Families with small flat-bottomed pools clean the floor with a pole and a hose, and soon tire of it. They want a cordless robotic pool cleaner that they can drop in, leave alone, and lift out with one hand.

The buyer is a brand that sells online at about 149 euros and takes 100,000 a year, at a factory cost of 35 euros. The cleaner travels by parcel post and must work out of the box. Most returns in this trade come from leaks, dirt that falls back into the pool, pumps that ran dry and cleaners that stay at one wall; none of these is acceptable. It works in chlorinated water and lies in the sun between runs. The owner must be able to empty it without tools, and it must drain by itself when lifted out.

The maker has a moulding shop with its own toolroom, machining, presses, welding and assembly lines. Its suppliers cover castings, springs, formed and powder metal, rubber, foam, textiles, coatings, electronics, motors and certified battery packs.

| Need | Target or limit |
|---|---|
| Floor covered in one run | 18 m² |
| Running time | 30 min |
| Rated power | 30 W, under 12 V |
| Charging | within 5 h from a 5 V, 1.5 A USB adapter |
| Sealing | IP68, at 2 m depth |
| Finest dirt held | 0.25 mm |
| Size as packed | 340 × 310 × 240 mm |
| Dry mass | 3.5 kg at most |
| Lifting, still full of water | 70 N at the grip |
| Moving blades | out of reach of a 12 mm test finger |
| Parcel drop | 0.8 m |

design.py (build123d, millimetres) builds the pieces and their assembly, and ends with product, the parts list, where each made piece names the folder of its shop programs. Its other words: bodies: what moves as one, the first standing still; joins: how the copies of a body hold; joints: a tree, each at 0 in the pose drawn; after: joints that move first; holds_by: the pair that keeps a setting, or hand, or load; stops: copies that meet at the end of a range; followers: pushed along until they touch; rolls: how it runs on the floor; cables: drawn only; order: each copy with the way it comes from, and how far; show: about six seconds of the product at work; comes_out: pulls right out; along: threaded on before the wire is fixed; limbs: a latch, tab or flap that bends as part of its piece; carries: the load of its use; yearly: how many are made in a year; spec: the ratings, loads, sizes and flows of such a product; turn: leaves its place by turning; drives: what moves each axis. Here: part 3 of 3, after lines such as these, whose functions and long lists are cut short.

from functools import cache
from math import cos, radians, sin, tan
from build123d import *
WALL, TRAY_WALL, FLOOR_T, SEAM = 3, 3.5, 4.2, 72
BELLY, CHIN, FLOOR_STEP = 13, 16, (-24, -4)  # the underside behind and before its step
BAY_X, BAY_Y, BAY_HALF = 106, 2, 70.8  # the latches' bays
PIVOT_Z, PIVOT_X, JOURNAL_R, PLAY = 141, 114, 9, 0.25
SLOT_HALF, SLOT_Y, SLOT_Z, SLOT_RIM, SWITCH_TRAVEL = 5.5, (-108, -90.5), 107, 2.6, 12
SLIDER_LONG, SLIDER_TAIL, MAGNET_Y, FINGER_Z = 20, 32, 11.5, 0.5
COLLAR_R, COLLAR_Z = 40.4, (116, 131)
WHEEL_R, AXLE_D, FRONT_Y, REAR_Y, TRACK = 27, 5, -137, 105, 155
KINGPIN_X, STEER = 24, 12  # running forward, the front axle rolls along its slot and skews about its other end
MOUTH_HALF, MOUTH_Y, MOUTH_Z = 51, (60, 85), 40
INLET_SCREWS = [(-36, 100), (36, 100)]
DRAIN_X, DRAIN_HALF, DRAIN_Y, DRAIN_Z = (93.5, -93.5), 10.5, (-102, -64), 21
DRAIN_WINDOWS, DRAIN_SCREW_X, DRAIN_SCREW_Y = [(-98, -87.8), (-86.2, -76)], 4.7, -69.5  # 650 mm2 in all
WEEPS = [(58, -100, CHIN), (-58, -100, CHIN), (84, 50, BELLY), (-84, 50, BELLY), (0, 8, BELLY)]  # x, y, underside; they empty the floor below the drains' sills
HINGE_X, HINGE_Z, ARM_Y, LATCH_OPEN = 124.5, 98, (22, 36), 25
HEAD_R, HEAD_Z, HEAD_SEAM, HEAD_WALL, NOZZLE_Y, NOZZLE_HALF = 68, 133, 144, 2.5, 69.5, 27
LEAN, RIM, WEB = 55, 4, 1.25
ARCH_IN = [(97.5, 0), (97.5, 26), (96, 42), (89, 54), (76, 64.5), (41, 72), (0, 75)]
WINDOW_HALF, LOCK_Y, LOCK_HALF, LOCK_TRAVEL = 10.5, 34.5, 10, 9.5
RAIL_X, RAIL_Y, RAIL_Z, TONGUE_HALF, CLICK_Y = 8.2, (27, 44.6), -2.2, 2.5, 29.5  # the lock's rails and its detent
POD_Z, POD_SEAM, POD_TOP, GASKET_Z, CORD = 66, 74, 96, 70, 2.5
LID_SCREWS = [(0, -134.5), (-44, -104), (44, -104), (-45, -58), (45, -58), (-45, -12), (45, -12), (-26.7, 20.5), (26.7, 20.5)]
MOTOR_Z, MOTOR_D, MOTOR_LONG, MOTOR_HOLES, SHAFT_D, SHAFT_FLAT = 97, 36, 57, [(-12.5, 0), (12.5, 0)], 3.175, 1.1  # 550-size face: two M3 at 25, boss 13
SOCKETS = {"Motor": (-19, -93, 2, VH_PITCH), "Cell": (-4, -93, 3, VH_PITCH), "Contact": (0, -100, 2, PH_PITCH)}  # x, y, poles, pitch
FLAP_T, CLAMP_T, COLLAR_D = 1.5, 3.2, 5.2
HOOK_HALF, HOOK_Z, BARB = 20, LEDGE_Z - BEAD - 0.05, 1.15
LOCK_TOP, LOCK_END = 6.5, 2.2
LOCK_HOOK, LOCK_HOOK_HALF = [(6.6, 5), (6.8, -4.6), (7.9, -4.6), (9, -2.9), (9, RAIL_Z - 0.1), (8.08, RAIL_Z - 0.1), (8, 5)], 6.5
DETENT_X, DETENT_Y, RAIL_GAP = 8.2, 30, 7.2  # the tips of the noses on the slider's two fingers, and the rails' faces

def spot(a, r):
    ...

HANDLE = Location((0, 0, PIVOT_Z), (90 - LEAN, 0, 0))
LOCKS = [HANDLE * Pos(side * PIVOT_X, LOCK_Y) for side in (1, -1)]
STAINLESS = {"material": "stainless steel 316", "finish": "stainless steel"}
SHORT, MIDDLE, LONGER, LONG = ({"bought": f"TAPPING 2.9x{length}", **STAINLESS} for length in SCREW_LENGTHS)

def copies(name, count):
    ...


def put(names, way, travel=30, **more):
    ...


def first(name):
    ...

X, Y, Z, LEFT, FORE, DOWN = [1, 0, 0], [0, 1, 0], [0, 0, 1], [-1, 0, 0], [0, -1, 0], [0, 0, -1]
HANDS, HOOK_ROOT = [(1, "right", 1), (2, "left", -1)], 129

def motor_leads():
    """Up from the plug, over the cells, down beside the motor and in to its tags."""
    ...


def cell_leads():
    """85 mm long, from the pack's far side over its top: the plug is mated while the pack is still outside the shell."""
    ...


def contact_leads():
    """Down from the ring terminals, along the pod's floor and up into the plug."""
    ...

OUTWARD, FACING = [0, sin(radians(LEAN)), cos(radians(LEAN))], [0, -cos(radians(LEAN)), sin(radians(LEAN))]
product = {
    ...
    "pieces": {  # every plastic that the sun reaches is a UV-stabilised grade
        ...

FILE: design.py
        "Motor screw": {"bought": "flanged button head screw M3 x 10 with locking patch", **STAINLESS, "grams": 0.8, "threads": [{"male": True, "d": 3, "pitch": 0.5, "from": [0, 0, 0], "to": [0, 0, -10]}]},
        "Circlip": {"bought": "DIN6799 2.3", **STAINLESS},
        **{f"{name} screw": SHORT for name in ("Nose", "Head", "Neck", "Cap", "Pod", "Board")},
        **{f"{name} screw": MIDDLE for name in ("Inlet", "Drain", "Duct", "Lid")},
        "Pivot screw": LONGER,
        "Surround screw": LONG,
    },
    "bodies": {
        "tray": ["Tray-1"],
        "cover": ["Cover-1", "Slip ring-1", "Duct-1", "Pod shell-1", "Pod lid-1", "Pod gasket-1", "Motor mount-1", "Mount O-ring-1", "Motor can-1", "Lens-1", "Board-1", "Cell pack-1", "Cell pad-1", "Desiccant-1",
                  *[f"{name} {half}-1" for name in SOCKETS for half in ("socket", "plug")],
                  *[c for name in ("Surround", "Pivot cap", "Pod screw", "Shaft seal", "Motor O-ring", "Motor screw", "Contact O-ring", "Contact",
                                   "Ring terminal", "Contact washer", "Contact thin nut", "Contact nut") for c in copies(name, 2)],
                  *copies("Surround screw", 4), *copies("Cap screw", 4), *copies("Duct screw", 3), *copies("Board screw", 3), *copies("Lid screw", len(LID_SCREWS))],
        "impeller": ["Motor rotor-1", "Impeller-1", *copies("Circlip", 2)],
        "head": ["Head bowl-1", "Head top-1", "Right trim-1", "Left trim-1", "Retaining ring-1", "Pivot bush-1", "Pivot screw-1", *copies("Head screw", 4), *copies("Neck screw", 3)],
        "handle": ["Handle-1", "Float-1", "Float lid-1", *copies("Hub stop", 2)],
        "right lock": ["Handle lock-1"], "left lock": ["Handle lock-2"],
        "right latch": ["Latch-1"], "left latch": ["Latch-2"],
        "switch": ["Switch slider-1", "Magnet-1"],
        "axle block": ["Axle block-1"], "front axle": ["Front axle-1", "Axle clip-1"],
        "front wheel": ["Wheel-1"], "right wheel": ["Wheel-2"], "left wheel": ["Wheel-3"],
    },
    "joins": [
        *[[c, "Motor rotor-1", "snap"] for c in copies("Circlip", 2)], ["Impeller-1", "Motor rotor-1", "press"],
        ["Axle clip-1", "Front axle-1", "press"], *[[c, "Tray-1", "snap"] for c in copies("Rear axle", 2)],
        ["Front squeegee-1", "Tray-1", "press"], ["Rear squeegee-1", "Tray-1", "press"],
        *[[c, "Tray-1", "weld"] for c in copies("Ballast lid", 2) + copies("Drain mesh", 2) + copies("Weep mesh", len(WEEPS))],
        ["Filter mesh-1", "Filter frame-1", "weld"], ["Filter frame-1", "Tray-1", "rests"],
        ["Right trim-1", "Head top-1", "snap"], ["Left trim-1", "Head top-1", "snap"],
        ["Float lid-1", "Handle-1", "weld"], *[[c, "Handle-1", "snap"] for c in copies("Hub stop", 2)],
        *[[c, "Motor mount-1", "press"] for c in copies("Shaft seal", 2)], ["Lens-1", "Pod shell-1", "glue"],
        ["Magnet-1", "Switch slider-1", "press"], ["Cell pad-1", "Cell pack-1", "glue"], ["Desiccant-1", "Pod lid-1", "glue"],
        *[[f"{name} socket-1", "Board-1", "solder"] for name in SOCKETS],
        *[[f"{name} plug-1", f"{name} socket-1", "press"] for name in SOCKETS],  # the plugs also latch
    ],
    "joints": [
        {"name": "lift cover", "type": "slide", "on": "tray", "moves": "cover", "at": [0, 0, SEAM], "axis": Z, "range": [0, 60], "comes_out": True, "holds_by": "hand",
         "after": {"right latch": LATCH_OPEN, "left latch": LATCH_OPEN}},
        {"name": "pump", "type": "hinge", "on": "cover", "moves": "impeller", "at": [0, 0, MOTOR_Z], "axis": Z},
        {"name": "head", "type": "hinge", "on": "cover", "moves": "head", "at": [0, 0, COLLAR_Z[1]], "axis": Z},
        {"name": "handle", "type": "hinge", "on": "cover", "moves": "handle", "at": [0, 0, PIVOT_Z], "axis": X, "range": [0, 2 * LEAN]},
        *[{"name": f"{side} lock", "type": "slide", "on": "handle", "moves": f"{side} lock", "at": spot(place, (0, 0, 0)), "axis": OUTWARD, "range": [-LOCK_TRAVEL, 0],
           "after": {"handle": LEAN}, "holds_by": [f"Handle lock-{n}", "Handle-1"]} for n, side, place in zip((1, 2), ("right", "left"), LOCKS)],
        *[{"name": f"{side} latch", "type": "hinge", "on": "cover", "moves": f"{side} latch", "at": [way * HINGE_X, BAY_Y, HINGE_Z], "axis": [0, -way, 0],
           "range": [0, LATCH_OPEN], "holds_by": [f"Latch-{n}", "Tray-1"]} for n, side, way in HANDS],
        {"name": "switch", "type": "slide", "on": "cover", "moves": "switch", "at": [0, SLOT_Y[0], POD_TOP], "axis": Y, "range": [0, SWITCH_TRAVEL],
         "holds_by": ["Switch slider-1", "Pod shell-1"]},
        {"name": "steering", "type": "hinge", "on": "tray", "moves": "axle block", "at": [KINGPIN_X, FRONT_Y, WHEEL_R], "axis": DOWN, "range": [0, STEER]},
        {"name": "front axle", "type": "hinge", "on": "axle block", "moves": "front axle", "at": [0, FRONT_Y, WHEEL_R], "axis": X},
        {"name": "front wheel", "type": "hinge", "on": "front axle", "moves": "front wheel", "at": [0, FRONT_Y, WHEEL_R], "axis": X},
        *[{"name": f"{side} wheel", "type": "hinge", "on": "tray", "moves": f"{side} wheel", "at": [way * TRACK / 2, REAR_Y, WHEEL_R], "axis": X} for _, side, way in HANDS],
    ],
    "limbs": [
        {"name": "inlet flap", "of": "Inlet flap-1", "box": [[-60, 50, -1], [60, INLET_SCREWS[0][1] - 6, 3]], "at": [0, INLET_SCREWS[0][1] - 6, MOUTH_Z + FLAP_T], "axis": LEFT, "range": [0, 28]},
        *[{"name": f"{side} drain flap", "of": f"Drain flap-{n}", "box": [[-DRAIN_HALF, DRAIN_Y[0], -1], [DRAIN_HALF, DRAIN_SCREW_Y - 5.5, 3]],
           "at": [way * DRAIN_X[0], DRAIN_SCREW_Y - 5.5, DRAIN_Z - FLAP_T], "axis": X, "range": [0, 35]} for n, side, way in HANDS],
        *[{"name": f"{side} finger", "of": "Switch slider-1", "box": [[min(4 * way, 9 * way), SLIDER_LONG + 0.2, -1], [max(4 * way, 9 * way), DETENT_Y + 3, 4]],
           "at": [way * (RAIL_GAP - 1), SLOT_Y[0] + SLIDER_LONG + 0.2, POD_TOP], "axis": [0, 0, way], "range": [0, 7.5]} for _, side, way in HANDS],
        *[{"name": f"{side} tongue", "of": "Handle-1", "box": [[way * PIVOT_X - 4, RAIL_Y[0], -2], [way * PIVOT_X + 4, RAIL_Y[1] - 0.5, 3]],
           "at": spot(HANDLE, (way * PIVOT_X, RAIL_Y[1] - 0.5, 0)), "axis": X, "range": [0, 3]} for _, side, way in HANDS],
        *[{"name": f"{side} lock's {name} barb", "of": f"Handle lock-{n}", "box": [[min(6.3 * way, 9.2 * way), -LOCK_HOOK_HALF - 0.2, -5], [max(6.3 * way, 9.2 * way), LOCK_HOOK_HALF + 0.2, LOCK_TOP - 2]],
           "at": spot(LOCKS[n - 1], (7.3 * way, 0, LOCK_TOP - 2)), "axis": [way * v for v in OUTWARD], "range": [0, 7]} for n, side, _ in HANDS for _, name, way in HANDS],
        *[{"name": f"{side} hook", "of": f"Latch-{n}", "box": [[BAY_X, -HOOK_HALF - 1, HOOK_Z - 2], [HOOK_ROOT, HOOK_HALF + 1, HOOK_Z + 2]],
           "at": [way * HOOK_ROOT, BAY_Y, HOOK_Z - 0.8], "axis": [0, -way, 0], "range": [0, 6]} for n, side, way in HANDS],
    ],
    "followers": [
        {"joint": "head", "between": ["Head top-1", "Hub stop-1", "Hub stop-2"], "toward": 1, "runs_on": 360},  # the jet winds it on; the bowl's lug is a second tooth
        *[{"joint": f"{side} finger", "between": [f"{side} finger", "Pod shell-1"], "toward": -1} for _, side, _ in HANDS],
        *[{"joint": f"{side} tongue", "between": [f"{side} tongue", f"Handle lock-{n}"], "toward": -1} for n, side, _ in HANDS],
        *[{"joint": f"{side} hook", "between": [f"{side} hook", "Tray-1"], "toward": -1} for _, side, _ in HANDS],
    ],
    "stops": [
        {"joint": "lift cover", "at": 0, "between": ["Cover-1", "Tray-1"]},
        *[{"joint": f"{side} latch", "at": 0, "between": [f"Latch-{n}", "Tray-1"]} for n, side, _ in HANDS],
        {"joint": "handle", "at": 0, "between": ["Handle lock-1", "Pivot cap-1"]}, {"joint": "handle", "at": 2 * LEAN, "between": ["Handle lock-1", "Pivot cap-1"]},
        {"joint": "switch", "at": 0, "between": ["Switch slider-1", "Cover-1"]}, {"joint": "switch", "at": SWITCH_TRAVEL, "between": ["Switch slider-1", "Cover-1"]},
        {"joint": "steering", "at": 0, "between": ["Front axle-1", "Nose plate-1"]}, {"joint": "steering", "at": STEER, "between": ["Front axle-1", "Nose plate-1"]},
    ],
    # The controller starts the motor softly and cuts it off at 6.5 A, which sets the peak torque.
    "drives": [{"joint": "pump", "by": ["Motor can-1", "Motor rotor-1"], "rated": 0.045, "peak": 0.075, "speed": 27000, "brake": False}],
    "rolls": {"along": FORE, "wheels": [["front wheel", "Wheel-1"], ["right wheel", "Wheel-2"], ["left wheel", "Wheel-3"]]},
    # Rails: 7.4 V from the pack, 4 A running, fused at 7 A; 5 V, 20 mA from the board's regulator; 5 V, 1.3 A from the charging clip on the two contacts.
    # Motor: low-side MOSFET with shunt and flyback diode, on the red and black pair to the motor plug.
    # Pack and its thermistor: three leads to the cell plug. Contacts, which also sense water by pulses through a capacitor: two leads to the contact plug.
    # The switch's reed and the two LEDs lie on the board. The wheels, head and handle have no motor: the jet moves them.
    "cables": [*motor_leads(), *cell_leads(), *contact_leads()],
    "order": [
        {"group": "pod", "steps": [
            first("Pod shell-1"), put("Lens-1", Z, 10), put(copies("Contact O-ring", 2), Z, 5), put(copies("Contact", 2), Z, 35),
            *[put(copies(name, 2), DOWN) for name in ("Contact washer", "Contact thin nut", "Ring terminal", "Contact nut")],
            {"group": "mount", "steps": [first("Motor mount-1"), put("Shaft seal-1", Z, 10), put("Shaft seal-2", Z, 10)]}, put("Mount O-ring-1", Z, 20), put("@mount", Z, 20),
            # the shaft enters the seals from their backs, under a greased fitting sleeve; the motor's face has heat paste
            put(["Motor can-1", "Motor rotor-1"], DOWN, 65), put(copies("Motor O-ring", 2), Z), put(copies("Motor screw", 2), Z, 40),
            put("Circlip-1", LEFT, 6), put("Impeller-1", Z, 20), put("Circlip-2", LEFT, 6),
            {"group": "circuit", "steps": [first("Board-1"), put([f"{name} socket-1" for name in SOCKETS], DOWN, 8)]},
            put("@circuit", DOWN, 55), put(copies("Board screw", 3), DOWN, 55),
            {"put": ["Motor plug-1", "Cell plug-1"], "path": [[0, 10, 0], [0, 0, -50]]}, put("Contact plug-1", DOWN, 50),
            {"group": "cells", "steps": [first("Cell pack-1"), put("Cell pad-1", DOWN, 5)]}, put("@cells", DOWN, 55),  # the shell lies on its roof
            {"group": "lid", "steps": [first("Pod lid-1"), put(["Pod gasket-1", "Desiccant-1"], Z, 12)]}, put("@lid", DOWN, 45), put(copies("Lid screw", len(LID_SCREWS)), DOWN, 50),
            {"group": "slider", "steps": [first("Switch slider-1"), put("Magnet-1", DOWN, 6)]}, put("@slider", Z, 35)]},
        {"group": "jet head", "steps": [
            first("Head top-1"), put(["Right trim-1", "Left trim-1"], Z, 18), put("Head bowl-1", DOWN, 15), put(copies("Head screw", 4), DOWN, 40)]},
        {"group": "arch", "steps": [
            first("Handle-1"), put("Float-1", FACING, 15), put("Float lid-1", FACING, 10), put("Hub stop-1", LEFT, 18), put("Hub stop-2", X, 18),
            {"put": copies("Pivot cap", 2), "turn": {"at": [0, 0, PIVOT_Z], "axis": LEFT, "angle": LEAN}, "path": [[9.25 * v for v in OUTWARD], [50 * v for v in FACING]]},
            put(copies("Handle lock", 2), FACING, 18)]},
        *[{"group": f"{side} catch", "steps": [first(f"Surround-{n}"), put(f"Latch-{n}", [-way, 0, 0], 32)]} for n, side, way in HANDS],
        {"group": "top", "steps": [
            first("Cover-1"), put("Slip ring-1", Z), put("@jet head", Z), put("Retaining ring-1", DOWN, 95), put(copies("Neck screw", 3), DOWN, 100),
            {"put": ["@arch"], "path": [[0, 0, 9.4], [0, 14, 0], [0, 0, 40]]}, put(copies("Cap screw", 4), DOWN, 125),
            put("Duct-1", DOWN, 115), put("Pivot bush-1", DOWN, 85), put("Pivot screw-1", DOWN, 95), put("@pod", DOWN, 110), put(copies("Duct screw", 3) + copies("Pod screw", 2), DOWN, 95)]},
        {"group": "filter", "steps": [first("Filter frame-1"), put("Filter mesh-1", DOWN, 45)]},
        {"group": "nose wheel", "steps": [first("Axle block-1"), put("Front axle-1", LEFT, 12), put("Wheel-1", LEFT, 55), put("Axle clip-1", LEFT, 24)]},
        *[{"group": f"{side} tail wheel", "steps": [first(f"Rear axle-{n}"), put(f"Wheel-{n + 1}", X, 42), put(f"Axle washer-{2 * n - 1}", X, 10), put(f"Axle washer-{2 * n}", LEFT, 10)]}
          for n, side, _ in HANDS],
        {"group": "bottom", "steps": [
            first("Tray-1"), put(copies("Ballast", 2), Z, 62), put(copies("Ballast lid", 2), Z, 50), put(copies("Drain mesh", 2), Z, 55), put(copies("Weep mesh", len(WEEPS)), Z, 60),
            put("Inlet flap-1", Z, 35), put("Inlet clamp-1", Z, 35), put(copies("Inlet screw", 2), Z, 40),
            put(copies("Drain flap", 2), DOWN, 12), put(copies("Drain clamp", 2), DOWN, 12), put(copies("Drain screw", 4), DOWN, 20),
            put(["Front squeegee-1", "Rear squeegee-1"], DOWN, 18), put("@nose wheel", DOWN, 48), put("Nose plate-1", DOWN, 38), put(copies("Nose screw", 2), DOWN, 42),
            put("@right tail wheel", DOWN, 48), put("@left tail wheel", DOWN, 48), put("@filter", Z, 45)]},
        first("@top"), put("@bottom", DOWN, 60),
        {"put": ["@right catch"], "path": [[0, 0, -1.3], [30, 0, 0]]}, {"put": ["@left catch"], "path": [[0, 0, -1.3], [-30, 0, 0]]}, put(copies("Surround screw", 4), DOWN, 110),
    ],
    "show": [
        {"move": {"switch": SWITCH_TRAVEL}, "seconds": 0.5}, {"light": True, "seconds": 0.2},
        {"move": {"pump": 360, "roll": 30, "inlet flap": 26, "steering": STEER}, "seconds": 0.4, "steady": True},
        {"move": {"pump": 1620, "roll": 250}, "seconds": 1.4, "steady": True},
        {"move": {"pump": 2880, "handle": LEAN}, "seconds": 1.4, "steady": True},
        {"move": {"pump": 3600, "roll": 200, "handle": 2 * LEAN, "steering": 0}, "seconds": 0.8, "steady": True},
        {"move": {"pump": 4860, "roll": 0}, "seconds": 1.4, "steady": True},
    ],
    "carries": [{"on": ["Tray-1"], "newtons": 45}],  # full of water, out of the pool
    "spec": {"grams": 3000, "volts": 7.4, "watts": 30, "ip": 68, "run_hours": 0.5,
             "loads": [{"on": "Handle-1", "newtons": 70, "way": OUTWARD, "at": spot(HANDLE, (0, ARCH_IN[-1][1], 0))}],
             "flows": [{"of": "water", "bar": 0.03, "in": [0, sum(MOUTH_Y) / 2, BELLY + 5], "out": [0, NOZZLE_Y - 1.5, HEAD_SEAM], "open": {"inlet flap": 26}, "bore": 6}]},
}
